We have a buyer who rents office machines to wholesalers and parts shops, and they want an invoice printer: 24-wire impact, with a tractor feeder. It has to print through two to six plies, up to 0.5 mm thick in all. The usual forms are 241.3 mm wide and 139.7 mm long, with 4 mm holes every 12.7 mm in rows 228.6 mm apart. Some shops use forms down to 100 mm wide, and single sheets go in now and then. A line is 80 characters at ten to the inch, and a ten-line invoice should be out within 10 s.

Rented units get rough treatment. People lean on the feeder's ends (50 N each), yank any hand lever (50 N), push on the open cover (30 N), and tear forms off by hand, with 20 N upward on whatever they tear against. Expect dust, loose staples and rooms at 5 to 35 °C. A clerk must be able to change the ribbon and clear a jam without tools, and nothing may run while the cover is open. It stands on a counter, so keep it within 430 mm wide, 440 deep and 240 high when closed, and under 14 kg so one person can carry it. Mains is 220 V through a C14 inlet, 120 W at most. Computers connect by USB type B or the old 36-way parallel plug.

We'd build 3,000 a year, and each has to cost us less than 190 dollars or the rental sums don't work. The maker is an office-machine shop that moulds plastic and works sheet metal. They can't grind rubber, and their deburring drum takes nothing longer than 200 mm.

---

Directions: x across the paper, y from the rear (feeder) wall toward the exit, z up from the desk.

**What the forms and the counter ask for**

- A line of 80 characters is 80 x 2.54 = 203.2 mm.
- A six-ply form weighs about 14 g, so a metre of it hanging from the feeder pulls with about 1 N. Feeding is light work. Registration and hand loads decide the structure.
- The worst hand load is 50 N on a feeder end, far behind the rear feet.

**1. The paper runs straight through**

Wrapping the form round a platen would make a shorter machine. But in a half turn the outer ply of a 0.5 mm form travels π x 0.5 = 1.6 mm further than the inner one, and the plies shift or buckle. So the tractors, rollers and platen share one plane at z 103, and the head strikes downward. This costs depth, which the counter allows.

**2. The tractors hang outside, with their own motor**

Tractors under the cover would save no depth, and loading forms would mean opening the cover, which must stop the machine. Outside, forms are loaded with the cover shut.

A gear link from the roller drive would save a motor. It would have to bridge 81 mm between shafts, through the rear wall, and come apart whenever the feeder is removed. A small motor and one plug are simpler.

Each feeder plate rests on a bracket shelf. A latch pin above and a rubber bumper below take the tilt: 50 N x 80 mm / 55 mm = 73 N. The pin is borne in a cheek beside the plate as well as in the outer flange, which alone would hold it 15 mm away. The bracket screws pass through the plastic shell into the steel frame.

On its own feet the printer could tip when someone leans on the feeder. So each feeder plate runs down into a leg, 22 mm wide, whose rubber foot lies 118 mm behind the printer's rear feet. The legs' feet stand 1 mm clear of the counter, so that the printer doesn't rock on them; it leans back by half a degree before they touch. The middle of the mains cord passes 7.5 mm outside the left leg's sheet and above its foot, which must not be set down on the cord; the other cords run between the legs.

**3. Tractors that stay in step**

Ten-pin belts run on four-pocket sprockets, so one turn feeds 50.8 mm. A 6 mm square shaft drives both sprockets and lets them slide. Four pockets on a square match whichever way round they go on.

The pin rows can stand 64 to 245 mm apart. A 100 mm form is set left of centre, where it covers the left-hand paper sensors.

The 0.14 N m motor drives through 16:36 teeth, and a full step feeds 50.8 / (200 x 2.25) = 0.113 mm. The 0.15 N m rated at the shaft gives 0.15 / 0.0081 = 18.5 N at the pins, against about 1 N of hanging paper.

**4. Rollers for single sheets**

Two rollers and the platen are geared together. Their diameters (20.3 and 30.4 mm) follow their teeth (36 and 54), so their surfaces run within 0.2 % of each other. Two springs of about 3.3 N give each nip some 6 N. With rubber friction of 0.8, two nips need about 0.1 N m at a roller, and the drive is rated at 0.4.

With tractor forms one lever lifts both pinch frames by 1.5 mm, so that the pins alone meter the paper. The same lever and the feeder's knob clear jams without tools.

Single sheets enter from the exit table, along a fence and up a ramp. The ramp laps 10 mm under the table, so staples that come in with the sheets don't fall through there onto the electrics.

**5. A carriage that holds the gap to about a ply**

The head rides on a 12 mm hardened shaft, 314 mm between the side plates. It bends 0.03 mm for 10 N at mid-span. An 8 mm shaft would bend five times as much, about two plies of thin paper.

Eccentrics at its ends set the gap from 0.48 to 1.0 mm in eight notches, about 0.07 mm each. Automatic gap setting would need another drive, which the cost aim rules out.

The travel is 260 mm, which leaves 25 mm of run-up at the left end of the line and 32 mm at the right, as the forms stand 3.5 mm left of the middle. Reaching 600 mm/s in the shorter one takes 0.6² / (2 x 0.025) = 7.2 m/s². For a carriage of about 0.25 kg that is 1.8 N, plus a few newtons of friction, against 22 N rated at the belt. The motor is larger than needed, but it is the same one as on the rollers.

Three flat cables feed the head in a rolling loop of 13 mm radius. The feeder has one round cable with an 8-pin plug.

**6. Processes for 3,000 a year**

- **Frame:** galvanised sheet, mostly 2 mm, laser-cut and bent. A die-cast or pressed frame would put large tools on a small volume, against the cost aim. Flanges and clinched nuts replace welding.
- **Covers:** moulded ABS V0 with draft and 3 mm walls, 2.2 mm on the feeder's ends.
- **Tractor plates, brackets, carriage:** glass-filled PA6, for stiffness.
- **Levers and most gears:** acetal. One 36-tooth gear serves in three places, as do one gear post and one cross bar.
- **Shafts, except the carriage's:** free-cutting steel bar, turned and nickel-plated.
- **Rollers:** the shop can't grind rubber, so it is moulded oversize on the core and skimmed in one lathe pass.
- **Sharp edges:** the feeder plates, 170 mm from corner to corner with their legs, go through the deburring drum before they are bent. The pan, the shield, the pinch frames, the side plates, the bed, the beams and the tear bar are too long for it. Their edges are ground by 0.4 mm wherever a clerk's hand can meet them, which adds labour. The model shows this on the pan's port openings, the pinch frames' lips, the rack beam's long edges, the top of the carriage beam's flange, the top of the tear bar, and the bed's roller windows and front; the other edges are a note on the sheets' drawings. The tear bar's front corners are cut off by 3 mm, and its tearing edge only loses its burr.
- **Bought:** head, ribbon, three NEMA 17 steppers, 24 V 150 W supply, belt, pulleys, sintered bushes, sensors, switches, inlet and sockets.

**7. Opening the cover stops it**

A thin finger on the cover reaches a switch through a 3.6 mm slot in the ledge. Both switch contacts are wired, and the motor drivers and the head are enabled only while the normally open one is closed and the other open. One cut or shorted core therefore can't start the machine.

**Building it**

1. Press nuts, studs, bushes and posts into the sheets.
2. Fit the supply, logic board and shield to the pan.
3. Add the left plate, rollers, bed, pinch frames and rack beam, then close with the right plate.
4. Fit springs, release lever and gears, then carriage, shaft and belt drive. Trim the head gap.
5. Lower the mechanism into the tub on four rubber mounts.
6. Fit the shell, tear bar, brackets, ribbon and cover.
7. Build the feeder on its shafts, hang it on and plug it in.

**Keeping it in service**

- The ribbon cartridge tips up and lifts out by hand.
- The head comes off with two screws and its flat cables.
- The feeder comes off with two latch screws and one plug.
- The logic board can only be reached with the mechanism out of its case. I accept that for a compact base, though a rental workshop will notice it.

**Check against the brief**

- **Size:** met. 387 mm wide over the feeder's ends, about 400 deep with the cable loop, 208 high.
- **Mass:** met, 12 kg.
- **80 characters:** met, 203.2 mm within 260 mm of travel.
- **Forms 100 to 241.3 mm wide:** met. Their pin rows are 87.3 to 228.6 mm apart, and the tractors can stand 64 to 245 mm apart.
- **0.5 mm forms:** met for clearance. The tractor lids leave 0.7 mm, and the ribbon guard leaves 0.78 mm at the widest gap. Legibility of the sixth copy is to be tested.
- **Single sheets:** provided for; feeding is to be tested.
- **Ten lines in 10 s:** to be tested. The motion takes 10 x 0.53 s + 1.4 s = 6.7 s, but the head's firing rate limits how dense the print can be at that speed.
- **50 N on a feeder end:** 73 N at the pin and bumper is modest; the plastic brackets are to be tested. On its own feet the printer would stay down only if its centre of mass lay more than 50 x 114 / 118 = 48 mm ahead of the rear ones, which stand 213 mm behind the front ones. With 50 N on both ends at once it would have to be 97 mm. The legs' feet stand 4 mm behind the load, which so falls between the feet, and the printer doesn't tip. If it is set down on its legs first, they pry the feeder up against the plastic brackets; that is to be tested too.
- **50 N on levers:** to be tested. Pushed at their very ends, the tractor lock's 5 mm peg and the 2.2 mm grips of the other levers reach 40 to 45 MPa in bending, and the levers' arms are twisted as well.
- **30 N on the open cover:** to be tested. At the front edge it becomes about 30 x 234 / 54 = 130 N where the cover rests on the feeder, and the hinges take up to 30 N more. Pushed back there, some 370 mm up, it would also tip a printer without legs if the centre of mass lay less than 30 x 370 / 118 = 94 mm ahead of the rear feet. The feeder's legs prevent that too: about their feet the weight holds with at least 118 N x 118 mm = 13.9 N m, against 30 N x 370 mm = 11.1 N m.
- **20 N on the tear bar:** met. Even if only 50 mm of the 1.2 mm blade carried it, the stress would be about 65 MPa, and stainless 430 yields at about 205.
- **Ribbon and jams without tools:** met. But the head beside the ribbon can reach 120 °C before its supply is cut. A warning mark or a guard against burns isn't in the model yet, and must be added.
- **Stop on opening:** met by the circuit; to be proved on the first units.
- **220 V, C14, USB and parallel:** met. **120 W:** to be tested.
- **5 to 35 °C:** to be tested. I estimate the motor driver chips at about 119 °C, of 125 allowed, in 45 °C air inside the case. This is the tightest thermal margin in the machine. If the air round the chips proves hotter than 51 °C, they need heat sinks, which the model doesn't have.
- **Dust and staples:** to be tested over a long run.
- **3,000 a year:** met by the choice of processes. **190 dollars:** open, as it is not costed. Moulded and sheet parts, bought parts and labour have to be added up before tools are ordered.

Other trade-offs:

- At rest the tractor motor keeps half its current and holds the forms with 0.07 x 2.25 / 0.0081 = 19 N. A hard straight pull can slip them; tearing upward against the bar is the right way. Even there the brief's 20 N is about as much as the motor holds, though friction at the bar's edge takes part of the pull. Whether the forms stay in register is to be tested; if they slip, the motor must keep more of its current at rest.
- The last form of a stack needs the release lever moved by hand before the rollers can feed it out.
- The motors have no encoders, so a jam can lose position.

design.py (build123d, millimetres) builds the pieces and their assembly, and ends with product, the parts list, where each made piece names the folder of its shop programs. Its other words: bodies: what moves as one, the first standing still; joins: how the copies of a body hold; joints: a tree, each at 0 in the pose drawn; holds_by: the pair that keeps a setting, or hand, or load; stops: copies that meet at the end of a range; loops: pins that close a linkage; couples: gears, screws, belts and cables; followers: pushed along until they touch; springs: their two ends; cables: drawn only; order: each copy with the way it comes from, and how far; show: about six seconds of the product at work; bends: pressed aside as the other moves; yearly: how many are made in a year; spec: the ratings, loads, sizes and flows of such a product; turn: leaves its place by turning; drives: what moves each axis; tools: tool points with their payload. Part 1 of 5:

FILE: design.py
"""Flat-bed 24-wire invoice printer with a hung-on tractor feeder. x runs across the paper, y from the feeder wall to the exit."""
import math
from functools import cache

from build123d import *


# Body
WIDTH, DEPTH, HEIGHT, CORNER, WALL = 384, 284, 208, 22, 3
FOOT_H, FOOT_D = 4, 20
SEAM_Z, LEDGE_Z, HINGE_Z = 72, 97, 154
FLOOR_Z = FOOT_H + WALL
TUB_DRAFT, SHELL_DRAFT, COVER_DRAFT, DRAFT = 2.5, 1, 0.7, 0.6
SHUT_OFF, RIB_ROOT = 3, 0.6  # lean of edges along which a mould's halves meet; radius at the root of ribs and bosses
EDGE_BREAK = 0.4  # on cut edges that a finger meets
SKIRT, LIP_PLAY = 1.3, 0.6  # the shell's skirt round the tub's lip, and the play on each side
STEP_TOP_Y, STEP_FOOT_Y, SEAM_GAP = 28, 34.5, 0.8  # where the shell's rear wall ends on each side
COVER_INSET, COVER_EDGE, COVER_CORNER = 1.3, 4, 10
DOME_Y = -1400  # the dome and the front wall are arcs in plan about this point
DOME_KNEE, DOME_FRONT, DOME_R, DOME_SLOPE, FRONT_LEAN = 1564, 1633, 90, 31, 7
SLOT_X, SLOT_Z, SLOT_BEVEL, SILL_LINE_Z = 131, (93, 115), 2.5, 81
OPENING_X, OPENING_Y = 184, 206  # the shell's opening round the mechanism
EXIT_X, TABLE_BEVEL = 134, (6, 2.2)  # the cover's paper exit, and the bevel on the table's inner edge
FENCE_X, FENCE_Y, FENCE_T, FENCE_H = -129.2, (212, 278), 2.2, 5  # edge guide for cut sheets, just outside the widest form
COVER_FINGER, COVER_FINGER_T, COVER_FINGER_Z = (150, 219.8), 1.6, 88  # it reaches through the ledge to the interlock switch
HINGE_Y, HINGE_X, HINGE_L, HINGE_EAR, HINGE_PIN, KNUCKLE_R = -1.5, 113, 26, 4, 2.5, 2.8
VENT_X, VENT_Z, VENT_SIZE, VENT_PITCH, VENT_COUNT = 55, 60, (8, 2), (10.5, 4.2), (4, 5)
PORT_WINDOW = (-104, 22, 17, 38)
SERVICE_SLOT, RESET_HOLE = (-120, -108, 52, 55), (2, 61)
CASE_SCREWS = [(s * x, y) for x, y in ((174, 15), (120, 268)) for s in (-1, 1)]
MOUNTS = [(x, y) for x in (-142, 142) for y in (74, 235)]  # rubber mounts of the mechanism
FEET = [(-145, 22), (145, 22), *MOUNTS]  # one stands under each mount
MAINS_GUARD, BRACKET_WAY_D = (-164, 68, 62), 10  # x, front end and top of the wall beside the inlet's tabs; room round the brackets' feet
GROMMET_BORE, GROMMET_HOLE, GROMMET_D, GROMMET_FLANGE = 8, 12, 16, 2  # of those mounts and the feeder's cable
FLOOR_VENTS, FLOOR_VENT_SIZE = [(x + dx, 172) for x in (-60, 0, 60) for dx in (-20, -10, 0, 10, 20)], (3, 44)  # under the supply
PILOT, BOSS_D, M3, M3_CLEAR = 2.4, 6, 3, 3.4  # PILOT: for tapping screws of 2.9
SMALL_THREAD, SMALL_PITCH, CLINCH_HOLE = 2.5, 0.45, 4.2  # CLINCH_HOLE: for self-clinching M3 nuts and standoffs

# Frame
SHEET, THIN, FRAME_X = 2, 1.2, 157
FRAME_OUT = FRAME_X + SHEET
PAN_Z, PAN_Y, PAN_RIM_Z, PAN_SIDE_Y = 12, (7, 257), 38, (66, 225)
PAN_TOP = PAN_Z + SHEET
MOUNT_TOP = PAN_TOP + GROMMET_FLANGE
PORT_PLATE, INLET_ROOM_Y = (-110, 40, 52), 56  # from x, to x, top; beside it the pan is cut back, and lifts past the mains inlet
PAN_SCREWS = [(80, 24), (190, 24)]
REAR_FLANGE_Y, REAR_FLANGE_Z = 6, (106, 146)
PAPER_Z, BED_Z, BED_END = 103, 102.5, 203
BED_SCREWS = [(23, 92), (188, 92)]
RAMP_X, RAMP_SLOPE, RAMP_FOOT_Z, RAMP_LAP = 132, 30, LEDGE_Z - WALL - 0.8, 10  # the bed's front runs down under the table
FINGERS, FINGER_PITCH, FINGER_W, FINGER_SLOPE, FINGER_ROOT, FINGER_TIP = 17, 14.5, 5, 30, 16, 7.6
WIDE_FINGER, WIDE_FINGER_W = 12, 9
GUIDE_SCREWS = [(-138, 15), (138, 15)]
BEAM_Z, BEAM_Y, BEAM_TAB_Y, BEAM_TAB_W = 151, 29, 32.5, 17
BEAM_SCREWS = [(s * 172, BEAM_TAB_Y + y) for s in (-1, 1) for y in (-3.5, 3.5)]
RACK_BEAM_Y, RACK_BEAM_SCREWS = (167, 195), [(175.5, 144), (184.5, 144)]
TEAR_EDGE, TEAR_SLOPE, TEAR_BEVEL, TEAR_LAND, TEAR_SCREWS = (236, 107), 10, 35, 0.3, [(x, 123) for x in (-105, 0, 105)]
SHIELD_X, SHIELD_Y, SHIELD_Z, SHIELD_LEG_Y, SHIELD_FOOT = (-111, 107), (12, 106), 46, 66, 17
SHIELD_SCREWS = [(x, y) for x in (SHIELD_X[0] - 11, SHIELD_X[1] + 11) for y in (74, 98)]

# Paper feed
MODULE, FACE, HUB_L, PINION_Z, GEAR_Z, WHEEL_Z, SPINDLE_Z = 0.8, 8, 11, 16, 36, 54, 24
SEAT_D, SEAT_FLAT = 5, 2  # every driven gear sits on a 5 mm seat with a flat, as on a NEMA 17 shaft
ROLLER_D, ROLLER_CORE, PLATEN_D, PLATEN_CORE, RUBBER_L = 20.3, 14, 30.4, 25, 250  # the rubber is moulded oversize, and skimmed to these sizes
CENTRE_HOLE, RUBBER_STEP = 2.4, (1, 5)  # 60 degrees, in both ends of each core; depth and length of the run-out at the rubber's ends
CORE_NECK = 20  # beside its rubber no core is thicker, and so clears the bed
JOURNAL, RUN_FIT, END_PLAY, BUSH_FLANGE, BUSH_PRESS, ROLLER_SEAT, FEEDER_SEAT = 8, 0.04, 0.2, 2, 0.04, 12, 9
PINION_HUB, PINION_L, PINION_BORE = 10, 14, 5.03
PRINT_Y, ROLLER_SPAN = 94, 38
INFEED, OUTFEED = [(PRINT_Y + s * ROLLER_SPAN, PAPER_Z - ROLLER_D / 2) for s in (-1, 1)]
PLATEN = (PRINT_Y, PAPER_Z - PLATEN_D / 2)
GEAR_X, SHAFT_END = 166, 179.5
POST_D, POST_FOOT, POST_COLLAR = 5, -1.8, 10
PINCH_D, PINCH_W, PINCH_X, AXLE_D, AXLE_HOLE, AXLE_LEAD = 18, 12, (-105, -35, 35, 105), 8, 8.03, 1.5
PINCH_Z, PINCH_PLATE_Z, EAR_TOP, EAR_X = PAPER_Z + PINCH_D / 2, 105, 118, FRAME_X - 3.5
PIVOT, BAR_D = (26, 116), 8  # of the infeed pinch frame; the outfeed one is the same, turned about the print line
SPRING_POST, PINCH_SPRING_X = (38, 84), 149
PEG_SPIGOT, PEG_PRESS, PEG_D, PEG_L, PEG_NECK, PEG_GROOVE = 3, 0.05, 5, 12.5, 3, 5.5
PINCH_SPRING_D, PINCH_WIRE, LID_SPRING_D, LID_WIRE = 5, 0.6, 5, 0.8
RELEASE, RELEASE_D, RELEASE_WINDOW = (40, 116), 6, (36.3, 43.7, 112, 118.3)  # a flatted shaft in a window of each ear: its round lifts the pinch rollers 1.5
RELEASE_AT, RELEASE_SWING, RELEASE_L, RELEASE_DETENT_R, RELEASE_FLAT_X, PINCH_LIFT = 60, 60, 42, 22, 149, 4
CRANK_R, CRANK_PIN, CRANK_X, CRANK_T, CRANK_HUB_END, LINK_X = 12, 6, 161.6, 2.5, 168, FRAME_OUT + 0.3
BALL_PLUNGER_D, BALL_PLUNGER_L, BALL_PLUNGER_NOSE, BALL_PLUNGER_S, BALL_PLUNGER_SLOT, BALL_PLUNGER_DEEP = 4, 9, 2.5, 0.8, 0.6, 0.7  # thread, length, ball, stroke, slot
PLUNGER_X, DETENT_HOLE = FRAME_OUT + 0.25, 2

# Carriage
SHAFT, SHAFT_D, TOP_BAR, TRAVEL, CARRIAGE_W = (62, 134), 12, (62, 172), 130, 50
DECK_Z, DECK_END, HEAD_SEAT, RIBBON_WAY = SHAFT[1], 161.5, (17.3, 115.5), (22.3, 84, 128)  # the ribbon lifts out between the head's seat and the deck's rails
CARRIAGE_BUSH, CARRIAGE_BOSS = (12, 16, 12), 21
HEAD_GAP, HEAD_D, HEAD_SCREWS = 0.55, 32, [(-12.5, 111), (12.5, 111)]
ECCENTRIC, ECCENTRIC_AT, ECCENTRIC_D, ECCENTRIC_PLAY, ECCENTRIC_FLANGE_X, GAP_FLAT = 0.35, -65, 14, 0.08, FRAME_OUT + 0.25, 3.2
THRUST_X = FRAME_OUT + 0.05  # the right eccentric's flange bears on its plate, and takes the push of the gap lever's plunger
GAP_STEP, GAP_RANGE, LEVER_AT, LEVER_L, DETENT_R = 10, (-10, 60), 28, 50, 26  # eight notches of about a ply each, from a gap of 0.48 to 1
LEVER_X, GAP_HUB_END, GAP_PEG_R, GAP_PEG_AT, GAP_PEG_D, GAP_TAIL = 166.3, 170.5, 15, -70, 5, (-100, -63)
ADJUSTER_D, ADJUSTER_L, ADJUSTER_SEAT, ADJUSTER_BORE, ADJUSTER_THROW = 10, 3, 5, 3.1, 0.4  # at each end of the top bar; it trims that side's gap by 0.3 either way
FORK_Z, FORK_W, FORK_SPRING_T, FORK_FOOT_Y, FORK_SCREWS = 148, 18, 0.5, 76.7, [(-5.5, 73.4), (5.5, 73.4)]
PRONG_W, PRONG_T, PRONG_TOP, SLIDER_WALL, SLIDER_Z, SLIDER_PRESS = 16, 3, 180.8, 1.5, 166, 0.04
FORK_FELT, FELT_Z = (14, 5, 5.5), 175.3  # it wipes the top bar
CABLE_ARM_Z, FLAT_LANE_Y, FLAT_CLAMPS_X, FLAT_LOOP_X, FLAT_T = 183.5, 37, (4, 28), 100, 0.3  # clamps on the tray and on the carriage
FLAT_W, FLAT_RUN_Y = 17, 14.5  # of each flat cable; the middle of their fixed run
TRAY_X, TRAY_W, TRAY_Z, TRAY_WALL, TRAY_WELL, TRAY_SCREWS = (-6, 168), FLAT_W + 7, 158.5, 1.6, 7, [(x, FLAT_LANE_Y) for x in (22, 122)]
PULLEY_X, BELT_Z, BELT_W, BELT_PITCH, PULLEY_TEETH = 146, 138.6, 6, 2, 20
PULLEY_R = PULLEY_TEETH * BELT_PITCH / (2 * math.pi)
SPINDLE_Y, RIBBON_Z, RIBBON_PEGS, RACK_L, RACK_SCREWS = 142, 143, [(-19, 154), (19, 154)], 284, [(x, 175) for x in (-120, 0, 120)]
RIBBON_GEAR_Z, RIBBON_FACE, RIBBON_FLOAT, RIBBON_JOURNAL = DECK_Z + 2.1, 4, 7.2, 5  # so much float that the pinion leaves one wheel before it enters the other
RIBBON_X, RIBBON_ARM, RIBBON_H, RIBBON_TIP_Z, RIBBON_W, RIBBON_T = 21.8, (17.8, 20.9), 14, 105.5, 8, 0.1
RIBBON_HOOK_Y, RIBBON_BARB, BARB_SLOPE = (118, 127), 0.7, 35
TRUNNION, TRUNNION_D, RIBBON_TIP, RIBBON_SLANT = (PRINT_Y, 145), 3, 14, 50  # the cartridge tips up on its trunnions, and draws the ribbon out from under the nose
RIBBON_CATCH = RIBBON_Z + RIBBON_H + 0.1
MASK_T, MASK_BEND, MASK_Z, MASK_X, MASK_FLAT, MASK_END, MASK_WINDOW = 0.1, 0.8, PAPER_Z + 0.33, (21, 26), (89.5, 99), 108, (12, 6.5)
MASK_RAMP, MASK_LIP, MASK_WING = 35, 12, 20
MASK_LUG_X, MASK_LUG_Y, MASK_LUG_Z, MASK_PEG = (11, 21), (73, 80), (114, 120.5), 1.6  # the two lugs under the deck that carry the mask
MASK_PEGS, MASK_SCREWS = [[(s * x, 76.4) for s in (-1, 1)] for x in (12.6, 17.7)]
VANE_Y, HOME_X = 45, -112

# Stepper motors, NEMA 17
MOTOR_S, MOTOR_HOLES, MOTOR_PILOT, MOTOR_FLAT_L, MOTOR_LONG, MOTOR_SHORT, MOTOR_SHAFTS = 42.3, 31, 22, 15, 40, 20, (24, 22)

# Electrics
BOARD_T, BOARD_Z, BOARD_BOX = 1.6, 20, (-107, 103, 9.5, 119.5)
BOARD_SCREWS = [(x, y) for x in (-102, -2, 98) for y in (42, 114)]
PLUG_X, USB_X, PARALLEL_X, PORT_Z = -94, -68, -15, 28.5
INLET, INLET_CUT, INLET_PANEL, INLET_TABS = (-137, 33), (47.5, 27.5), 2, [(-15.5, 7), (-15.5, -7), (-11.5, 0)]  # IEC 60320 C14 inlet with switch and fuse; tabs L, N and earth
SUPPLY, SUPPLY_SIZE, SUPPLY_HOLES = (15, 185), (159, 97, 30), (117, 77)
EARTHS, EARTH_D, MAINS_CLIP, MAINS_CLIP_HOLE, MAINS_D = [(-110, 236), (-92, 160)], 4, (-135, 182), 11, 2.8
CABLE_WAYS, CABLE_WAY_D = {-1: (110, 50), 1: (170, 60)}, 16
CABLE_CLIPS = [(40, 100), (120, 125)]  # on the left side plate
HEADER_Y = 113
MOTOR_HEADERS, SENSOR_HEADERS, LEVER_HEADER, COVER_HEADER, PANEL_HEADER, POWER_HEADER = (-86, 80), (-71, -59, -47, -35, 33, 43), 65, 54, -18, 22
HEAD_SOCKETS = [(88, 63 - 21 * k) for k in range(3)]  # each for a flat cable of 16 ways at a pitch of 1
PANEL, PANEL_SIZE, PANEL_Z, KEY_PITCH, KEY_D, PANEL_SCREW_X, LAMPS = (-158, 252), (56, 32), 84, 14, 9, 24, [(-7, 11), (7, 11)]
SENSOR_SIZE, SENSOR_EYE = (20, 9, 4.5), 10
GATE_SENSORS = [(s * 50, 154.5) for s in (-1, 1)]  # they see a cut sheet come in, and its skew
PAPER_SENSORS, SENSOR_WINDOW, GAP_SENSOR = [(-50, 33.5), (-50, 74), *GATE_SENSORS], 14, (64, 108)
SWITCH_SIZE, SWITCH_FOOT, SWITCH_PITCH, SWITCH_TABS, SWITCH_TAB = (19.8, 10.2, 6.4), 2.9, 9.5, (-8, 0.8, 8), (0.5, 7.5, 2.8)  # subminiature microswitch, about the middle of its holes
SWITCH_HINGE, SWITCH_REACH, SWITCH_LIFT, SWITCH_PRESS, SWITCH_TRAVEL, SWITCH_PLUNGER, M2 = (-8.6, 7.6), 16, 12.5, 9, 10.5, -2.5, 2  # it switches at 7.5 degrees
LEVER_SWITCH, COVER_SWITCH, SWITCH_BRACKET_Z, SWITCH_BRACKET_SCREWS = (168.1, 100), (225.4, 79.37), 86, [(163, y) for y in (217, 234)]

# Feeder
FEEDER_X, FEEDER_FRONT = 141, -106
FEEDER_OUT = FEEDER_X + SHEET
PIN_PITCH, BELT_PINS, SPROCKET_PINS = 12.7, 10, 4  # continuous forms: holes of 4 at 1/2 inch; four pockets go on the square in step, whichever way round
SPROCKET_R, WHEELS = SPROCKET_PINS * PIN_PITCH / (2 * math.pi), (BELT_PINS - SPROCKET_PINS) * PIN_PITCH / 4
TRACTOR_Y, TRACTOR_Z, PIN_ROWS, PAPER_X = -44, 94, 228.6, -3.5  # the tractors are set by hand, here to 9.5 inch forms
ROWS = {s: PIN_ROWS / 2 + s * PAPER_X for s in (-1, 1)}
DRIVE, GUIDE, ROD = (TRACTOR_Y + WHEELS, TRACTOR_Z), (TRACTOR_Y - WHEELS, TRACTOR_Z), (-101, 92)
SQUARE, GUIDE_D, ROD_D = 6, 6, 5
COLLAR_X, COLLAR_D, COLLAR_L, COLLAR_BORE = 96, 6.6, 6, 5.03
TRACTOR_GEAR_X, SPACER_L, TRACTOR_MOTOR_AT = 146, 23, 208
MOTOR_POSTS = [(-71.5, 67.5), (-71.5, 100), (-13, 77)]
KNOB_X, KNOB_D, KNOB_L, KNOB_SEAT, KNOB_WEB = 156, 34, 21, 7.5, 2
BRACKET_X, BRACKET_Z, BRACKET_T, BRACKET_OUT, BRACKET_FLANGE_X, (SHELF_Z, SHELF_Y) = (138, 166), (106.5, 149), 4, -20, 158, (110, -12)
BRACKET_SCREWS, BRACKET_SEAT_Y, BRACKET_CORNER = [(149, 119), (149, 138)], -2.5, (-10, 140.5)
CHEEK_X, CHEEK_TOP = (FEEDER_OUT + 0.3, 146), 131
LATCH, LATCH_D, LATCH_L, LATCH_HEAD, BUMPER = (-13, 125), 4.9, 34, 6, (148, 70)
HOUSING_WALL, HOUSING_LIP, RIGHT_END, LEFT_END, LEFT_THIN = 2.2, 1.35, 193, 194, 155
HOUSING_CORNER = 1.8  # the least radius between their walls
RIGHT_OUTLINE = [(FEEDER_FRONT, 68, 4), (-86, 60.5, 6), (-46, 57.5, 1), (-46, 52), (-18, 45, 2.6), (-18, 56, 1), (-3, 56, 2.6), (-3, 106, 2.6), (-19.5, 106, 1), (-23.5, 118, 2.6), (-68, 108.5, 20), (FEEDER_FRONT, 107.5, 6)]
RIGHT_NOTCH = [(FEEDER_X, -67.2), (145.5, -66.9), (145.5, -58), (143.5, -56), (143.5, -48.1), (FEEDER_X, -47.9)]  # in plan; room for a thumb on the tractor's lock lever
LEFT_OUTLINE = [(FEEDER_FRONT, 68, 4), (-86, 62, 6), (-3, 62, 2.6), (-3, 106, 2.6), (-22, 106, 1), (-22, 132, 2.6), (-34, 132, 3), (-49, 105, 3), (FEEDER_FRONT, 105, 6)]
LEFT_BLOCK_Y = -77
RIGHT_SCREWS, LEFT_SCREWS = [(-82, 100), (-12, 66)], [(-31, 120), (-44, 97), (-91, 97)]
CABLE_D, CABLE_HOLE = 5.5, (-85, 77)
LEG_Y, LEG_END, LEG_FOOT = (-102, -80), 157, (151, -96)  # the feeder plates run down into legs; their feet stand 1 clear of the counter, so that the printer doesn't rock on them
END_PLUG, END_PLUG_SIZE = (-56, 66.5), (8.4, 5.4)  # of the paper-end sensor, in the right plate
SUPPORT_X, SUPPORT_W = 49, 19
SUPPORT_OUTLINE = [(-84, 85, 2), (-57, 85, 3), (-52, 96), (-37, 96), (-32, 85, 3), (-16, 85, 3), (-5, 95, 2), (-5, 101.5, 2), (-13, PAPER_Z), (-84, PAPER_Z, 2.5)]
SUPPORT_PEGS, GRIP_RING = [(-76, 94), (-14, 96)], (5.6, 8.6, 3)

# Tractor, about its pin row and the middle between its shafts; x points outward
TRACTOR_L, TRACTOR_TOP, INNER_LOW, OUTER_LOW, INNER_X, OUTER_X, BELT_GAP, TRACTOR_WALL = 72, 8.7, -15, -21, -12, 9, 2.7, 1.8
INNER_COLLAR_X, GUIDE_BOSS_X, BELT_RECESS = -13, (14.6, 17.8), (9.4, -8, 1)
WHEEL_W, WHEEL_JOURNAL, STUB_D, PIN_BELT_W, PIN_BELT_T, PIN_D, PIN_H, LUG_D = 5, 11.2, 9, 5, 0.8, 3.6, 2.8, 3
CORD_D, CORD_TURNS = 0.3, 4  # the belt's cord lies on its pitch line
PIN_BELT_R = SPROCKET_R - CORD_D / 2
LID_X, LID_L, LID_Z, LID_T, LID_SLOT, LID_NOTCH = (-15, 18.5), 74, 9.4, 2.2, (4.6, 51), (8, 31)
LID_AXIS, LID_PIN, LUG_Y, LUG_W = (15, 6.2), 2, 31, 4
LID_SPRING_Y, LID_HOOK_X, LID_ANCHOR, SPRING_EYE, SPRING_ROOM, SPRING_ROOM_W = 8, 9.6, (13, -17.5), 1.6, (6.7, -6), 5.8  # the spring has an arm of 4.7 on the shut lid
LOCK_AT, LOCK_SWING, LOCK_THROW, LOCK_ARM, LOCK_PEG, LOCK_JOURNAL, LOCK_SLEEVE = 18, 50, 1, 11, 5, 12, (6.5, 10, 3)
END_SENSOR, END_SENSOR_SIZE, END_LEAD = (-7.1, -28.5, 8.2), (6.1, 4.4, 4.7), 1.6  # in the right tractor, 48 before the last pin lets go


def polar(centre, radius, degrees):
    return (centre[0] + radius * math.cos(math.radians(degrees)), centre[1] + radius * math.sin(math.radians(degrees)))


def bearing(a, b):
    return math.degrees(math.atan2(b[1] - a[1], b[0] - a[0]))


def shut_off(height):
    """How far an edge of that height leans where a mould's halves meet."""
    return height * math.tan(math.radians(SHUT_OFF))


def mesh(teeth, mate):
    """Centre distance of two gears."""
    return MODULE * (teeth + mate) / 2


def phase(centre, teeth, mate_centre, mate_teeth, mate_turn):
    """The turn at which a gear's teeth fall into its mate's gaps."""
    way = bearing(mate_centre, centre)
    return way + 180 + 180 / teeth + (way - mate_turn) * mate_teeth / teeth


def across(point):
    """The same place on the other side of the print line."""
    return (2 * PRINT_Y - point[0], point[1])


def motor_holes(centre):
    return [(centre[0] + a * MOTOR_HOLES / 2, centre[1] + b * MOTOR_HOLES / 2) for a in (-1, 1) for b in (-1, 1)]


TO_ROLLER, TO_PLATEN, ROLLER_TO_PLATEN = mesh(WHEEL_Z, GEAR_Z), mesh(WHEEL_Z, WHEEL_Z), math.dist(INFEED, PLATEN)
IDLER = polar(INFEED, TO_ROLLER, bearing(INFEED, PLATEN) - math.degrees(math.acos((TO_ROLLER**2 + ROLLER_TO_PLATEN**2 - TO_PLATEN**2) / (2 * TO_ROLLER * ROLLER_TO_PLATEN))))
FEED_MOTOR = polar(IDLER, mesh(WHEEL_Z, PINION_Z), 180)
TRACTOR_MOTOR = polar(DRIVE, mesh(GEAR_Z, PINION_Z), TRACTOR_MOTOR_AT)
GAP_AXIS = polar(SHAFT, -ECCENTRIC, ECCENTRIC_AT)
AXLE = (INFEED[0], PINCH_Z)
RELEASES = (RELEASE, across(RELEASE))
CRANK_PINS = [polar(centre, -CRANK_R, RELEASE_AT) for centre in RELEASES]
GAP_DETENTS = [polar(GAP_AXIS, DETENT_R, LEVER_AT + a) for a in range(GAP_RANGE[0], GAP_RANGE[1] + 1, GAP_STEP)]
RELEASE_DETENTS = [polar(RELEASES[1], RELEASE_DETENT_R, RELEASE_AT + a) for a in (0, RELEASE_SWING)]
GAP_PLUNGER, ADJUSTER = polar(GAP_AXIS, DETENT_R, LEVER_AT), (TOP_BAR[0], TOP_BAR[1] + ADJUSTER_THROW)
SPINDLE, RIBBON_IDLER = [(s * mesh(SPINDLE_Z, SPINDLE_Z) / 2, SPINDLE_Y) for s in (-1, 1)]
RIBBON_PINION = (-RIBBON_FLOAT / 2, SPINDLE_Y + math.sqrt(mesh(PINION_Z, SPINDLE_Z) ** 2 - (SPINDLE[0] + RIBBON_FLOAT / 2) ** 2))
RACK_Y = RIBBON_PINION[1] + MODULE * PINION_Z / 2 + 0.25  # the pitch line stands off, for the head gap's travel
LOCK_AXIS = (-WHEELS, -LOCK_THROW)
LOCK_BORE, LOCK_FACE, LOCK_END = polar(LOCK_AXIS, LOCK_THROW, 90 + LOCK_SWING), BELT_GAP + 0.15, GUIDE_BOSS_X[0] - 0.3


# Sketches and features that the pieces share

def at_x(x):
    """Sketch plane with y to the right and z up; it faces +x."""
    return Plane.YZ.offset(x)


def at_y(y):
    """Sketch plane with x to the right and z up; it faces -y."""
    return Plane.XZ.offset(-y)


def at_z(z):
    return Plane.XY.offset(z)


def rect(u0, u1, v0, v1, r=0):
    with BuildSketch() as sketch:
        with Locations(((u0 + u1) / 2, (v0 + v1) / 2)):
            if r:
                RectangleRounded(abs(u1 - u0), abs(v1 - v0), r)
            else:
                Rectangle(abs(u1 - u0), abs(v1 - v0))
    return sketch.sketch


def window(centre, w, h, r=0):
    return rect(centre[0] - w / 2, centre[0] + w / 2, centre[1] - h / 2, centre[1] + h / 2, r)


def discs(d, *centres):
    with BuildSketch() as sketch:
        with Locations(*(centres or [(0, 0)])):
            Circle(d / 2)
    return sketch.sketch


def obround(a, b, w):
    with BuildSketch() as sketch:
        with Locations(((a[0] + b[0]) / 2, (a[1] + b[1]) / 2)):
            SlotCenterToCenter(math.dist(a, b), w, rotation=bearing(a, b))
    return sketch.sketch


def arc_slot(centre, radius, start, end, w):
    with BuildSketch() as sketch:
        with BuildLine(mode=Mode.PRIVATE) as path:
            CenterArc(centre, radius, start, end - start)
        SlotArc(path.wire(), w)
    return sketch.sketch


def outline(*corners):
    """A polygon; a third number rounds that corner."""
    turning = sum(a[0] * b[1] - b[0] * a[1] for a, b in zip(corners, corners[1:] + corners[:1]))
    with BuildSketch() as sketch:
        Polygon(*[c[:2] for c in (corners if turning > 0 else corners[::-1])], align=None)
        for u, v, r in [c for c in corners if len(c) > 2 and c[2]]:
            fillet(sketch.vertices().sort_by_distance((u, v, 0))[0], r)
    return sketch.sketch


def inset(corners, by, least=0):
    """The corners of an outline that runs anticlockwise, moved inward; radii follow, down to the least."""
    moved = []
    for a, b, c in zip([corners[-1], *corners], corners, [*corners[1:], corners[0]]):
        come, turn = bearing(a, b), (bearing(b, c) - bearing(a, b) + 180) % 360 - 180
        radius = max(b[2] - math.copysign(1, turn) * by if len(b) > 2 else 0, least)
        moved.append((*polar(b, by / math.cos(math.radians(turn / 2)), come + turn / 2 + 90), radius))
    return moved


def strip(t, *line, radius=None):
    """The section of sheet t thick, bent along a centre line; the inside radius is t unless it is given."""
    left, right, radius = [], [], radius or t
    for k, point in enumerate(line):
        come = bearing(line[max(k - 1, 0)], line[max(k, 1)])
        turn = (bearing(point, line[k + 1]) - come + 180) % 360 - 180 if 0 < k < len(line) - 1 else 0
        for side, s in ((left, 1), (right, -1)):
            side.append((*polar(point, s * t / 2 / math.cos(math.radians(turn / 2)), come + turn / 2 + 90), turn and (radius if s * turn > 0 else radius + t)))
    return outline(*right, *left[::-1])


def d_shape(d, flat):
    """A round with a flat on its +v side."""
    with BuildSketch() as sketch:
        Circle(d / 2)
        with Locations((0, flat + d / 2)):
            Rectangle(d, d, mode=Mode.SUBTRACT)
    return sketch.sketch


def prism(plane, sketch, depth, draft=0, root=0, end=0):
    """The sketch drawn out from the plane, backward if depth is negative, narrowing by the draft; root and end are radii."""
    with BuildPart() as body:
        extrude(sketch, abs(depth), dir=(0, 0, 1), taper=draft)
        if end:
            fillet(body.edges().group_by(Axis.Z)[-1], end)
        if root:
            extrude(window((0, 0), 2 * WIDTH, 2 * WIDTH), -1)
            fillet([edge for wire in body.faces().filter_by_position(Axis.Z, 0, 0).sort_by(SortBy.AREA)[-1].inner_wires() for edge in wire.edges()], root)
            split(bisect_by=Plane.XY)
        if depth < 0:
            mirror(about=Plane.XY, mode=Mode.REPLACE)
    return plane * body.part


def pad(plane, sketch, depth, draft=0, mode=Mode.ADD, **radii):
    if draft or radii:
        add(prism(plane, sketch, depth, draft, **radii), mode=mode)
    else:
        extrude(plane * sketch, depth, dir=plane.z_dir, mode=mode)


def pocket(plane, sketch, depth, draft=0, **radii):
    pad(plane, sketch, depth, draft, Mode.SUBTRACT, **radii)


def pilots(plane, centres, depth):
    """Cored holes for tapping screws."""
    pocket(plane, discs(PILOT, *centres), depth, 0.55)


def break_edges(plane, length, *corners):
    """Bevels straight cut edges that run out from the plane; a corner is its place and the way that it points."""
    for u, v, way in corners:
        middle = polar((u, v), -EDGE_BREAK / math.sqrt(2), way)
        pocket(plane, outline(*[polar(middle, 1, way + turn) for turn in (-90, 0, 90)]), length)


def turned(*profile):
    """A body of revolution about z through (radius, z)."""
    with BuildPart() as body:
        revolve(Plane.XZ * outline(*profile), Axis.Z)
    return body.part


def hand(part, side):
    """The right-hand piece (side 1), or its mirror image."""
    return part if side > 0 else mirror(part, Plane.YZ)


# Covers

def plan(inward=0):
    return rect(-WIDTH / 2 + inward, WIDTH / 2 - inward, inward, DEPTH - inward, CORNER - inward)


def tub_body(inward):
    with BuildPart() as body:
        pad(at_z(SEAM_Z), plan(inward), FOOT_H + inward - SEAM_Z, TUB_DRAFT)
        fillet(body.edges().group_by(Axis.Z)[0], 5 - inward)
    return body.part


def vents():
    with BuildSketch() as sketch:
        with Locations((VENT_X, VENT_Z)), GridLocations(*VENT_PITCH, *VENT_COUNT):
            Rectangle(*VENT_SIZE)
    return sketch.sketch


def make_base_tub():
    with BuildPart() as tub:
        add(tub_body(0))
        pad(at_z(SEAM_Z), plan(SKIRT + LIP_PLAY), 2.5)  # lip that locates the shell
        pocket(at_z(SEAM_Z), plan(WALL), 3)
        add(tub_body(WALL), mode=Mode.SUBTRACT)
        pocket(at_z(SEAM_Z), plan(-1) - plan(0.7), -0.7)  # shadow groove of the seam
        for x in (-90, -30, 30, 90):  # floor ribs
            pad(at_z(FLOOR_Z), rect(x - 0.8, x + 0.8, 14, DEPTH - 14), 2)
        for y in (60, 130, 200):
            pad(at_z(FLOOR_Z), rect(-165, 165, y - 0.8, y + 0.8), 2)
        pad(at_z(FLOOR_Z), discs(12.5, *CASE_SCREWS), SEAM_Z - FLOOR_Z, DRAFT)  # screw wells
        pocket(at_z(FOOT_H), discs(8.5, *CASE_SCREWS), SEAM_Z - FOOT_H - 2.5, DRAFT)
        pocket(at_z(SEAM_Z), discs(M3_CLEAR, *CASE_SCREWS), -WALL)
        pad(at_z(FLOOR_Z), discs(GROMMET_D, *MOUNTS) - discs(GROMMET_HOLE, *MOUNTS), PAN_Z - GROMMET_FLANGE - FLOOR_Z)  # seats and posts of the rubber mounts
        pad(at_z(FLOOR_Z), discs(GROMMET_BORE, *MOUNTS), PAN_TOP - FLOOR_Z, DRAFT)
        pilots(at_z(PAN_TOP), MOUNTS, -7.5)
        (x, front, top), (well_x, well_y) = MAINS_GUARD, CASE_SCREWS[0]
        pad(at_z(FLOOR_Z), rect(x - 1.3, x + 1.3, well_y - 1.3, front) + rect(well_x + 5, x, well_y - 1.3, well_y + 1.3), top - FLOOR_Z, DRAFT)  # keeps fingers from the mains tabs
        for centre in FLOOR_VENTS:
            pocket(at_z(FOOT_H), window(centre, *FLOOR_VENT_SIZE), WALL)
        for opening in (vents(), rect(*PORT_WINDOW, 2), window(INLET, *INLET_CUT, 1), rect(*SERVICE_SLOT), discs(3, RESET_HOLE)):
            pocket(at_y(-1), opening, -7.5)
        add(prism(at_y(-1), window((VENT_X, VENT_Z), 43, 21, 1), -3.5) - tub_body(0.5), mode=Mode.SUBTRACT)  # the vents lie in a shallow field
        add(prism(at_y(-1), window(INLET, 53, 32.5, 2), -7.5) - tub_body(WALL - INLET_PANEL), mode=Mode.SUBTRACT)  # the inlet snaps into a thinner panel
    return tub.part


def step_side(gap):
    """Seen from the side: what lies behind and below the cover's stepped seam."""
    return outline((-20, 60), (STEP_FOOT_Y + gap, 60), (STEP_FOOT_Y + gap, LEDGE_Z), (STEP_TOP_Y + gap, HINGE_Z + gap / 2), (-20, HINGE_Z + gap / 2))


def shell_opening(grow=0):
    x, corner_x, corner_y, rear = OPENING_X + grow, CASE_SCREWS[1][0] - 4 + grow, CASE_SCREWS[1][1] + 4.5 - grow, WALL + 1.4 - grow
    half = [(corner_x, rear), (corner_x, corner_y), (x, corner_y), (x, OPENING_Y + grow, 3)]
    return outline(*half, *[(-c[0], *c[1:]) for c in half[::-1]])


def keys():
    return [(PANEL[0] + k * KEY_PITCH, PANEL[1]) for k in (-1, 0, 1)]


PANEL_SCREWS = [(PANEL[0] + s * PANEL_SCREW_X, PANEL[1]) for s in (-1, 1)]
PANEL_LAMPS = [(PANEL[0] + x, PANEL[1] + y) for x, y in LAMPS]
BRACKET_HOLES = [(s * x, z) for s in (-1, 1) for x, z in BRACKET_SCREWS]


def make_middle_shell():
    under, (rear, front), (finger_x, finger_y) = LEDGE_Z - WALL, FENCE_Y, COVER_FINGER
    with BuildPart() as shell:
        pad(at_z(SEAM_Z), plan(), HINGE_Z - SEAM_Z, SHELL_DRAFT)
        pocket(at_x(-WIDTH / 2 - 1), rect(-20, DEPTH + 1, LEDGE_Z, HEIGHT) - step_side(-SEAM_GAP), WIDTH + 2)
        pocket(at_z(HINGE_Z), plan(WALL + 0.9), LEDGE_Z - HINGE_Z, 0.51, end=WALL / 2)
        pocket(at_z(SEAM_Z), plan(WALL), under - SEAM_Z, SHELL_DRAFT, end=WALL / 2)
        pocket(at_z(SEAM_Z), plan(SKIRT), 2.8)  # rebate for the tub's lip
        pocket(at_z(under - WALL), shell_opening(), 3 * WALL)
        pocket(at_x(-EXIT_X), outline((OPENING_Y, LEDGE_Z - TABLE_BEVEL[1]), (OPENING_Y + TABLE_BEVEL[0], LEDGE_Z), (OPENING_Y, LEDGE_Z)), 2 * EXIT_X)
        pad(at_z(LEDGE_Z), outline((FENCE_X, rear + 8), (FENCE_X, front - 8), (FENCE_X - 1.2, front), (FENCE_X - FENCE_T, front), (FENCE_X - FENCE_T, rear), (FENCE_X - 1.2, rear)), FENCE_H, 1)
        fillet(shell.edges().sort_by_distance((FENCE_X - FENCE_T, (rear + front) / 2, LEDGE_Z))[0], RIB_ROOT)  # the paper's side stays square
        pocket(at_y(-1), rect(-SLOT_X, SLOT_X, *SLOT_Z, 1), -7)
        pocket(at_y(0), rect(-SLOT_X - SLOT_BEVEL, SLOT_X + SLOT_BEVEL, SLOT_Z[0] - SLOT_BEVEL, SLOT_Z[1] + SLOT_BEVEL, 1 + SLOT_BEVEL), -SLOT_BEVEL, 45)
        pocket(at_y(-1), window((0, SILL_LINE_Z), 2 * (SLOT_X + SLOT_BEVEL), 0.8), -1.5)  # groove under the sill
        pocket(at_y(-1), discs(BRACKET_WAY_D, *BRACKET_HOLES), -7)
        pad(at_z(under), discs(BOSS_D + 0.5, *CASE_SCREWS), SEAM_Z - under, DRAFT, root=RIB_ROOT)
        pilots(at_z(SEAM_Z), CASE_SCREWS, under - SEAM_Z)
        for x in (-90, -30, 30, 90):  # ribs under the exit table
            pad(at_z(under), rect(x - 0.9, x + 0.9, OPENING_Y + RAMP_LAP + 4, DEPTH - 7), -6, DRAFT, root=RIB_ROOT)
        pad(at_z(under), discs(BOSS_D, *PANEL_SCREWS), PANEL_Z + BOARD_T - under, DRAFT, root=0.4)  # operator panel
        pilots(at_z(PANEL_Z + BOARD_T), PANEL_SCREWS, under + 0.8 - PANEL_Z - BOARD_T)
        pocket(at_z(under), discs(KEY_D + 0.6, *keys()) + discs(3, *PANEL_LAMPS), WALL)
        pocket(at_z(under), rect(finger_x - 1.8, finger_x + 1.8, finger_y - 2, finger_y + 5, 0.8), WALL)  # only the cover's finger reaches the interlock switch
        pad(at_z(under), discs(BOSS_D, *SWITCH_BRACKET_SCREWS), SWITCH_BRACKET_Z - under, DRAFT, root=RIB_ROOT)
        pilots(at_z(SWITCH_BRACKET_Z), SWITCH_BRACKET_SCREWS, under + 0.8 - SWITCH_BRACKET_Z)
        ear = discs(2 * KNUCKLE_R, (HINGE_Y, HINGE_Z)) + outline((HINGE_Y - KNUCKLE_R, HINGE_Z), (HINGE_Y - KNUCKLE_R + 0.2, HINGE_Z - 3), (2, HINGE_Z - 6), (2, HINGE_Z - 1), (HINGE_Y, HINGE_Z))
        for x in (-HINGE_X, HINGE_X):
            for s in (-1, 1):
                pad(at_x(x + s * HINGE_L / 2), ear, -s * HINGE_EAR)
            pocket(at_x(x - HINGE_L / 2), discs(HINGE_PIN, (HINGE_Y, HINGE_Z)), HINGE_L)
    return shell.part


@cache
def cover_body(inward):
    """The cover's outside, or the same shape that far inside it."""
    slope, lean = math.radians(DOME_SLOPE), math.radians(FRONT_LEAN)
    run = (HEIGHT - LEDGE_Z - (DOME_FRONT - DOME_KNEE) / math.tan(lean)) / (math.tan(slope) - 1 / math.tan(lean))
    section = [(DOME_FRONT + 10 * math.tan(lean), LEDGE_Z - 10), (DOME_KNEE + run, HEIGHT - run * math.tan(slope)), (DOME_KNEE, HEIGHT, DOME_R), (-DOME_Y - 50, HEIGHT), (-DOME_Y - 50, LEDGE_Z - 10)]
    side = COVER_INSET + inward
    with BuildPart() as body:
        revolve(at_y(DOME_Y) * outline(*inset(section, inward)), Axis((0, DOME_Y, 0), (0, 0, 1)), 180)
        pad(at_z(LEDGE_Z), plan(side), HEIGHT + 5 - LEDGE_Z, COVER_DRAFT, Mode.INTERSECT)
        fillet([e for e in body.edges() if e.center().Y > OPENING_Y - 20 and e.bounding_box().size.Z > 50], COVER_CORNER - inward)
        roof = [f for f in body.faces() if f.normal_at().Z > 0.5]
        rims = [e for f in roof for e in f.edges()]
        fillet([e for e in rims if sum(e.is_same(other) for other in rims) == 1], COVER_EDGE + 1 - inward)
    return body.part


def paper_exit():
    foot = EXIT_X + shut_off(SLOT_Z[1] - LEDGE_Z + 1)
    return outline((-foot, LEDGE_Z - 1), (foot, LEDGE_Z - 1), (EXIT_X, SLOT_Z[1], 3), (-EXIT_X, SLOT_Z[1], 3))


def make_top_cover():
    finger_x, finger_y = COVER_FINGER
    with BuildPart() as cover:
        add(cover_body(0))
        add(cover_body(WALL), mode=Mode.SUBTRACT)
        pocket(at_x(-WIDTH / 2), step_side(SEAM_GAP), WIDTH)
        pocket(at_y(OPENING_Y), paper_exit(), -40)
        for x in (-HINGE_X, 0, HINGE_X):  # roof ribs
            pad(at_z(HEIGHT - WALL), rect(x - 0.85, x + 0.85, 12, 108), -5, DRAFT)
        for x in (-HINGE_X, HINGE_X):  # gussets from the roof down to the knuckles
            pad(at_z(HEIGHT - WALL), rect(x - 1.1, x + 1.1, 3.5, 16), HINGE_Z + 3 + WALL - HEIGHT, DRAFT)
            pocket(at_x(x - 2), outline((7, HINGE_Z + 3), (17, HINGE_Z + 3), (17, HEIGHT - WALL - 5), (15.5, HEIGHT - WALL - 5)), 4)
        rib = prism(at_z(COVER_FINGER_Z), rect(finger_x - COVER_FINGER_T / 2, finger_x + COVER_FINGER_T / 2, finger_y - 1.2, finger_y + 4), 50, -0.51)  # on the front wall; it works the interlock switch
        add([rib & cover_body(WALL - 1), rib & prism(at_x(finger_x - 2), outline((finger_y - 2, COVER_FINGER_Z), (finger_y + 1.2, COVER_FINGER_Z), (finger_y + 3, LEDGE_Z), (finger_y - 2, LEDGE_Z)), 4)])
        knuckle = discs(2 * KNUCKLE_R, (HINGE_Y, HINGE_Z)) + outline((HINGE_Y - KNUCKLE_R, HINGE_Z), (HINGE_Y, HINGE_Z), (3, HINGE_Z + SEAM_GAP / 2), (3, HINGE_Z + 5), (HINGE_Y - KNUCKLE_R + 0.6, HINGE_Z + 1.8))
        length = HINGE_L - 2 * HINGE_EAR - 0.5
        for x in (-HINGE_X, HINGE_X):
            pad(at_x(x - length / 2), knuckle, length)
            pocket(at_x(x - length / 2), discs(HINGE_PIN + 0.2, (HINGE_Y, HINGE_Z)), length)
    return cover.part


# Feeder

def make_bracket(side):
    (x0, x1), (z0, z1), back = BRACKET_X, BRACKET_Z, -0.3
    face = back - BRACKET_T
    with BuildPart() as bracket:
        pad(at_y(back), rect(x0, x1, z0, z1, 3), BRACKET_T, 1)
        pocket(at_y(face), rect(x0 + 2.5, BRACKET_FLANGE_X - 1, SHELF_Z + 2, z1 - 2.5, 1.5), face - BRACKET_SEAT_Y)
        pad(at_y(face), rect(BRACKET_FLANGE_X, BRACKET_FLANGE_X + BRACKET_T, z0 + 0.2, z1 - 0.2), face - BRACKET_OUT, DRAFT)
        pocket(at_x(x0), outline((BRACKET_CORNER[0], z1), (BRACKET_OUT, BRACKET_CORNER[1]), (BRACKET_OUT, z1)), x1 - x0)  # the open cover passes this corner
        add(prism(at_x(BRACKET_FLANGE_X + 2), outline((face, 127), (face, z1 - 2.5), (-13, 142)), BRACKET_T) & prism(at_y(face), rect(x0, x1 - 2.2, z0, z1), 10, 2))  # gusset
        pad(at_y(BRACKET_SEAT_Y), rect(*CHEEK_X, z0 + 1, CHEEK_TOP), BRACKET_SEAT_Y - BRACKET_OUT - 1, DRAFT)  # second bearing of the latch pin, close to the feeder plate
        pad(at_y(face), rect(x0 + 1.5, BRACKET_FLANGE_X + 1, z0 + 0.2, SHELF_Z), face - SHELF_Y, DRAFT)
        pocket(at_x(x0), outline((SHELF_Y, z0), (BRACKET_OUT - 1, z0), (BRACKET_OUT - 1, z0 + 13.5)), x1 - x0)
        pad(at_y(back), discs(7.6, *BRACKET_SCREWS), back - REAR_FLANGE_Y, DRAFT)  # feet that reach through the shell to the frame
        pocket(at_y(face), discs(M3_CLEAR, *BRACKET_SCREWS), face - REAR_FLANGE_Y)
        pocket(at_x(CHEEK_X[0]), discs(LATCH_D + 0.2, LATCH), x1 - CHEEK_X[0])
    return hand(bracket.part, side)


LATCH_SHANK, TAP_DEPTH, TAP_DRILL, TAP_HOLE = BRACKET_FLANGE_X + BRACKET_T + 0.3 - FEEDER_OUT, 7, 2.5, 9


def make_latch_pin():
    """It slides through the bracket's flange and cheek, and is screwed to the feeder plate."""
    r, head = LATCH_D / 2, LATCH_HEAD / 2
    with BuildPart() as pin:
        revolve(Plane.XZ * outline((0, TAP_HOLE + 0.7), (TAP_DRILL / 2, TAP_HOLE), (TAP_DRILL / 2, TAP_DEPTH), (M3 / 2, TAP_DEPTH), (M3 / 2, 0), (r - 0.2, 0), (r, 0.2), (r, LATCH_SHANK), (head, LATCH_SHANK), (head, LATCH_L - 0.5), (head - 0.5, LATCH_L), (0, LATCH_L)), Axis.Z)
    return pin.part


def feeder_plate_outline(side, grow=0):
    ear = [(-48, 100), (-4.6, 100), (-4.6, 130.4, 3), (-32.7, 130.4, 3), (-48, 103)]
    leg = [(LEG_Y[0], FOOT_H + BEND), (LEG_Y[1], FOOT_H + BEND), (LEG_Y[1], 72), (LEG_Y[0], 72)]
    return outline(*inset(RIGHT_OUTLINE if side > 0 else LEFT_OUTLINE, HOUSING_LIP + 0.2 - grow)) + outline(*inset(ear, -grow)) + outline(*inset(leg, -grow))


def make_feeder_plate(side):
    with BuildPart() as plate:
        pad(at_x(FEEDER_X), feeder_plate_outline(side), SHEET)
        pad(at_y(LEG_Y[1]), strip(SHEET, (FEEDER_X + MID, FOOT_H + 10), (FEEDER_X + MID, FOOT_H + MID), (LEG_END, FOOT_H + MID)), LEG_Y[1] - LEG_Y[0])  # the leg's flange, for its foot
        pocket(at_x(FEEDER_X), rect(SHELF_Y - 1.5, 0, BRACKET_Z[0] - 0.3, SHELF_Z), SHEET)  # slides over the bracket's shelf
        pocket(at_x(FEEDER_X), discs(FEEDER_SEAT, DRIVE) + discs(M3_CLEAR, LATCH, GUIDE, ROD, *(RIGHT_SCREWS if side > 0 else LEFT_SCREWS)), SHEET)
        if side > 0:
            pocket(at_x(FEEDER_X), discs(CLINCH_HOLE, *MOTOR_POSTS) + discs(GROMMET_HOLE, CABLE_HOLE) + window(END_PLUG, END_PLUG_SIZE[0] + 0.2, END_PLUG_SIZE[1] + 0.2), SHEET)
    return hand(plate.part, side)


def make_motor_plate():
    (rear_y, low_z), (_, top_z), (ear_y, ear_z), edge = *MOTOR_POSTS, TRACTOR_MOTOR[0] + 20.5
    with BuildPart() as plate:
        pad(at_x(FEEDER_OUT + SPACER_L), outline((rear_y - 4.5, low_z - 4.3, 2), (edge, low_z - 4.3, 2), (ear_y + 4.5, ear_z - 4, 2), (ear_y + 4.5, ear_z + 4, 2), (edge, top_z + 4.5, 2), (rear_y - 4.5, top_z + 4.5, 2)), SHEET)
        pocket(at_x(FEEDER_OUT + SPACER_L), discs(MOTOR_PILOT + 0.2, TRACTOR_MOTOR) + discs(M3_CLEAR, *motor_holes(TRACTOR_MOTOR), *MOTOR_POSTS), SHEET)
    return plate.part


def housing_posts(centres, floor):
    """Screw posts from the housing's floor to the feeder plate."""
    pad(at_x(floor), discs(5.2 + 0.021 * (floor - FEEDER_OUT), *centres), FEEDER_OUT - floor, DRAFT, root=RIB_ROOT)
    pilots(at_x(FEEDER_OUT), centres, min(floor - FEEDER_OUT + 0.5, 22))


def housing_hollow(corners, floor):
    pocket(at_x(FEEDER_X), outline(*inset(corners, HOUSING_WALL, HOUSING_CORNER)), floor - FEEDER_X, DRAFT, end=HOUSING_WALL / 2)


def thumb_notch():
    return prism(at_z(104), outline(*RIGHT_NOTCH), 15)

def make_right_housing():
    floor, gear_room, gear_end = RIGHT_END - HOUSING_WALL, MODULE * (GEAR_Z + 2) + 1.2, TRACTOR_GEAR_X + HUB_L
    upstand = [(-47, 108), (-22, 108), (-22, 132, 2.6), (-34, 132, 3)]
    with BuildPart() as housing:
        pad(at_x(FEEDER_X), outline(*RIGHT_OUTLINE), RIGHT_END - FEEDER_X, DRAFT)
        fillet(housing.edges().group_by(Axis.X)[-1], 1.5)
        pad(at_x(FEEDER_X), outline(*upstand), SHEET + HOUSING_WALL, DRAFT)  # covers the plate's ear
        pad(at_x(FEEDER_X), discs(gear_room + 3.2, DRIVE), gear_end + HOUSING_WALL - FEEDER_X, DRAFT)  # hump over the gear
        housing_hollow(RIGHT_OUTLINE, floor)
        pocket(at_x(FEEDER_X), feeder_plate_outline(1, 0.2), SHEET)
        housing_posts(RIGHT_SCREWS, floor)
        pocket(at_x(FEEDER_OUT), discs(gear_room, DRIVE), gear_end - FEEDER_OUT, DRAFT)
        add(thumb_notch(), mode=Mode.SUBTRACT)
    return housing.part


def make_left_housing():
    block = [LEFT_OUTLINE[0], LEFT_OUTLINE[1], (LEFT_BLOCK_Y, LEFT_OUTLINE[1][1], 3), (LEFT_BLOCK_Y, LEFT_OUTLINE[-1][1], 6), LEFT_OUTLINE[-1]]
    with BuildPart() as housing:
        pad(at_x(FEEDER_X), outline(*block), LEFT_END - FEEDER_X, DRAFT)
        fillet(housing.edges().group_by(Axis.X)[-1], 2.2)
        pad(at_x(FEEDER_X), outline(*LEFT_OUTLINE), LEFT_THIN - FEEDER_X, DRAFT)
        add(prism(at_x(LEFT_THIN), outline(*inset(block, (LEFT_THIN - FEEDER_X) * math.tan(math.radians(DRAFT)))), HOUSING_WALL, DRAFT, root=HOUSING_WALL / 2)
            & prism(at_x(FEEDER_X), outline(*LEFT_OUTLINE), LEFT_END - FEEDER_X, DRAFT))  # blend from the arm to the block
        housing_hollow(block, LEFT_END - HOUSING_WALL)
        housing_hollow(LEFT_OUTLINE, LEFT_THIN - HOUSING_WALL)
        pocket(at_x(FEEDER_X), feeder_plate_outline(-1, 0.2), SHEET)
        housing_posts(LEFT_SCREWS[:2], LEFT_THIN - HOUSING_WALL)
        housing_posts(LEFT_SCREWS[2:], LEFT_END - HOUSING_WALL)
        pocket(at_x(LEFT_THIN), discs(7, DRIVE), -HOUSING_WALL)
    return hand(housing.part, -1)


def make_knob():
    with BuildPart() as knob:
        pad(Plane.XY, discs(KNOB_D), KNOB_L, 2)
        fillet(knob.edges().group_by(Axis.Z)[-1], 3)
        pocket(Plane.XY, discs(KNOB_D - 4), KNOB_L - 2, 2, end=1)
        pad(at_z(KNOB_L - 2), discs(9.6), 2 - KNOB_L, DRAFT, root=1)
        pocket(Plane.XY, d_shape(SEAT_D + 0.1, SEAT_FLAT + 0.05), KNOB_SEAT)  # on the shaft's flat, held by a screw in its end
        pocket(at_z(KNOB_L), discs(6), KNOB_SEAT + KNOB_WEB - KNOB_L, DRAFT)
        pocket(at_z(KNOB_SEAT), discs(SMALL_THREAD + 0.4), KNOB_WEB)
    return knob.part


# Drive shaft, along z from its middle: a square with a turned journal and a flat at each end
SQUARE_END, DRIVE_ENDS = FEEDER_X - BUSH_FLANGE - END_PLAY, (KNOB_X + KNOB_SEAT, TRACTOR_GEAR_X + HUB_L + 2.5)
DRIVE_CLIP, GEAR_CLIP = TRACTOR_GEAR_X + HUB_L + 0.1, GEAR_X + HUB_L + 0.1
KNOB_TAP, CLIP_GROOVES = (5.5, 7), {3.2: 0.65, 6: 0.75}  # depths of thread and hole; DIN 6799: groove diameter and width


def clip_groove(z, d, way=1):
    pocket(at_z(z), discs(30) - discs(d), way * CLIP_GROOVES[d])


def make_drive_shaft():
    r = (SEAT_D - RUN_FIT) / 2
    with BuildPart() as shaft:
        pad(at_z(-SQUARE_END), window((0, 0), SQUARE, SQUARE), 2 * SQUARE_END)
        add(turned((0, -DRIVE_ENDS[0]), (r - 0.4, -DRIVE_ENDS[0]), (r, 0.4 - DRIVE_ENDS[0]), (r, DRIVE_ENDS[1] - 0.4), (r - 0.4, DRIVE_ENDS[1]), (0, DRIVE_ENDS[1])))
        pocket(at_z(TRACTOR_GEAR_X), rect(-4, 4, SEAT_FLAT, 4), 30)
        pocket(at_z(-KNOB_X), rect(-4, 4, SEAT_FLAT, 4), -30)
        clip_groove(DRIVE_CLIP, 3.2)
        pocket(at_z(-DRIVE_ENDS[0]), discs(SMALL_THREAD), KNOB_TAP[0])
        pocket(at_z(-DRIVE_ENDS[0]), discs(SMALL_THREAD - SMALL_PITCH), KNOB_TAP[1])
    return shaft.part


def tapped_bar(d, half):
    """A bar along z with an M3 hole in each end."""
    end = [(0, half - TAP_HOLE - 0.7), (TAP_DRILL / 2, half - TAP_HOLE), (TAP_DRILL / 2, half - TAP_DEPTH), (M3 / 2, half - TAP_DEPTH), (M3 / 2, half), (d / 2 - 0.3, half), (d / 2, half - 0.3)]
    with BuildPart() as bar:
        revolve(Plane.XZ * outline(*end, *[(r, -z) for r, z in end[::-1]]), Axis.Z)
    return bar.part


def make_guide_shaft():
    return tapped_bar(GUIDE_D, FEEDER_X)


def make_paper_rod():
    return tapped_bar(ROD_D, FEEDER_X)


def make_rod_collar():
    with BuildPart() as collar:
        Cylinder(COLLAR_D / 2, COLLAR_L)
        chamfer(collar.edges().group_by(Axis.Z)[-1], 0.2)
        Hole(COLLAR_BORE / 2)
    return collar.part


def make_support_half(side):
    """The right half carries the pegs, the left one their sockets."""
    half, wall = SUPPORT_W / 2, 1.6
    with BuildPart() as support:
        pad(at_x(0), outline(*SUPPORT_OUTLINE), half, DRAFT)
        fillet(support.edges().group_by(Axis.X)[-1], 1)
        pocket(at_x(0), outline(*inset(SUPPORT_OUTLINE, wall)), half - wall, DRAFT)
        pocket(at_x(0), outline(*inset(SUPPORT_OUTLINE, -1)) - outline(*inset(SUPPORT_OUTLINE, 0.5)), 0.4)  # groove of the seam
        pad(at_x(half - wall), discs(GUIDE_D + 2.8, GUIDE), GRIP_RING[2] / 2 + wall - half, DRAFT)  # the rubber ring lies between these bosses
        pocket(at_x(half), discs(GUIDE_D + 0.36, GUIDE), GRIP_RING[2] / 2 - half, DRAFT)
        pocket(at_x(half), discs(9.4, DRIVE), -wall)  # clears the turning square
        pad(at_x(half - wall), discs(4 if side > 0 else 4.8, *SUPPORT_PEGS), wall - half, DRAFT)
        if side > 0:
            pad(at_x(0), discs(2.2, *SUPPORT_PEGS), -4, DRAFT)
        else:
            pocket(at_x(0), discs(2.4, *SUPPORT_PEGS), half - wall, DRAFT)
    return hand(support.part, side)


INNER_OUTLINE, OUTER_OUTLINE = [[(-TRACTOR_L / 2, low, 6), (TRACTOR_L / 2, low, 6), (TRACTOR_L / 2, TRACTOR_TOP, 4), (-TRACTOR_L / 2, TRACTOR_TOP, 4)] for low in (INNER_LOW, OUTER_LOW)]


def belt_recess():
    """The rims give way to the belt at the tractor's outer end."""
    wide, low, high = BELT_RECESS
    return prism(at_y(-TRACTOR_L / 2 - 1), obround((0, low), (0, high), wide), -3.5)


def tractor_tray(outside, corners):
    """A side plate, open toward the belt, with the sprocket's bearing."""
    way = math.copysign(1, outside)
    rim, floor = way * BELT_GAP, outside - way * TRACTOR_WALL
    pad(at_x(rim), outline(*corners), outside - rim, DRAFT)
    pocket(at_x(rim), outline(*inset(corners, 1.5)), floor - rim, DRAFT, end=0.8)
    add(belt_recess(), mode=Mode.SUBTRACT)
    pad(at_x(floor), discs(WHEEL_JOURNAL + 4.4, (WHEELS, 0)), rim - floor, DRAFT, root=RIB_ROOT)
    pocket(at_x(rim), discs(WHEEL_JOURNAL + 0.3, (WHEELS, 0)), floor - rim, DRAFT, end=RIB_ROOT)
    pocket(at_x(floor), discs(9.4, (WHEELS, 0)), outside - floor)


def end_sensor_room():
    """The paper-end sensor's seat, open to the top, and its lead's way down; both narrow toward the plate's floor."""
    (_, y, top), (_, wide, high), deep = END_SENSOR, END_SENSOR_SIZE, -BELT_GAP - INNER_X - TRACTOR_WALL
    seat, lead = [width / 2 + 0.05 + shut_off(deep) for width in (wide, END_LEAD)]
    sides = prism(at_x(-BELT_GAP), rect(y - seat, y + seat, top - high - 1, TRACTOR_TOP + 1), -deep, SHUT_OFF)
    floor = prism(at_x(-BELT_GAP), rect(y - wide, y + wide, top - high, TRACTOR_TOP + 2), -deep, DRAFT)
    return (sides & floor) + prism(at_x(-BELT_GAP), rect(y - lead, y + lead, INNER_LOW - 1, top), -deep, SHUT_OFF)
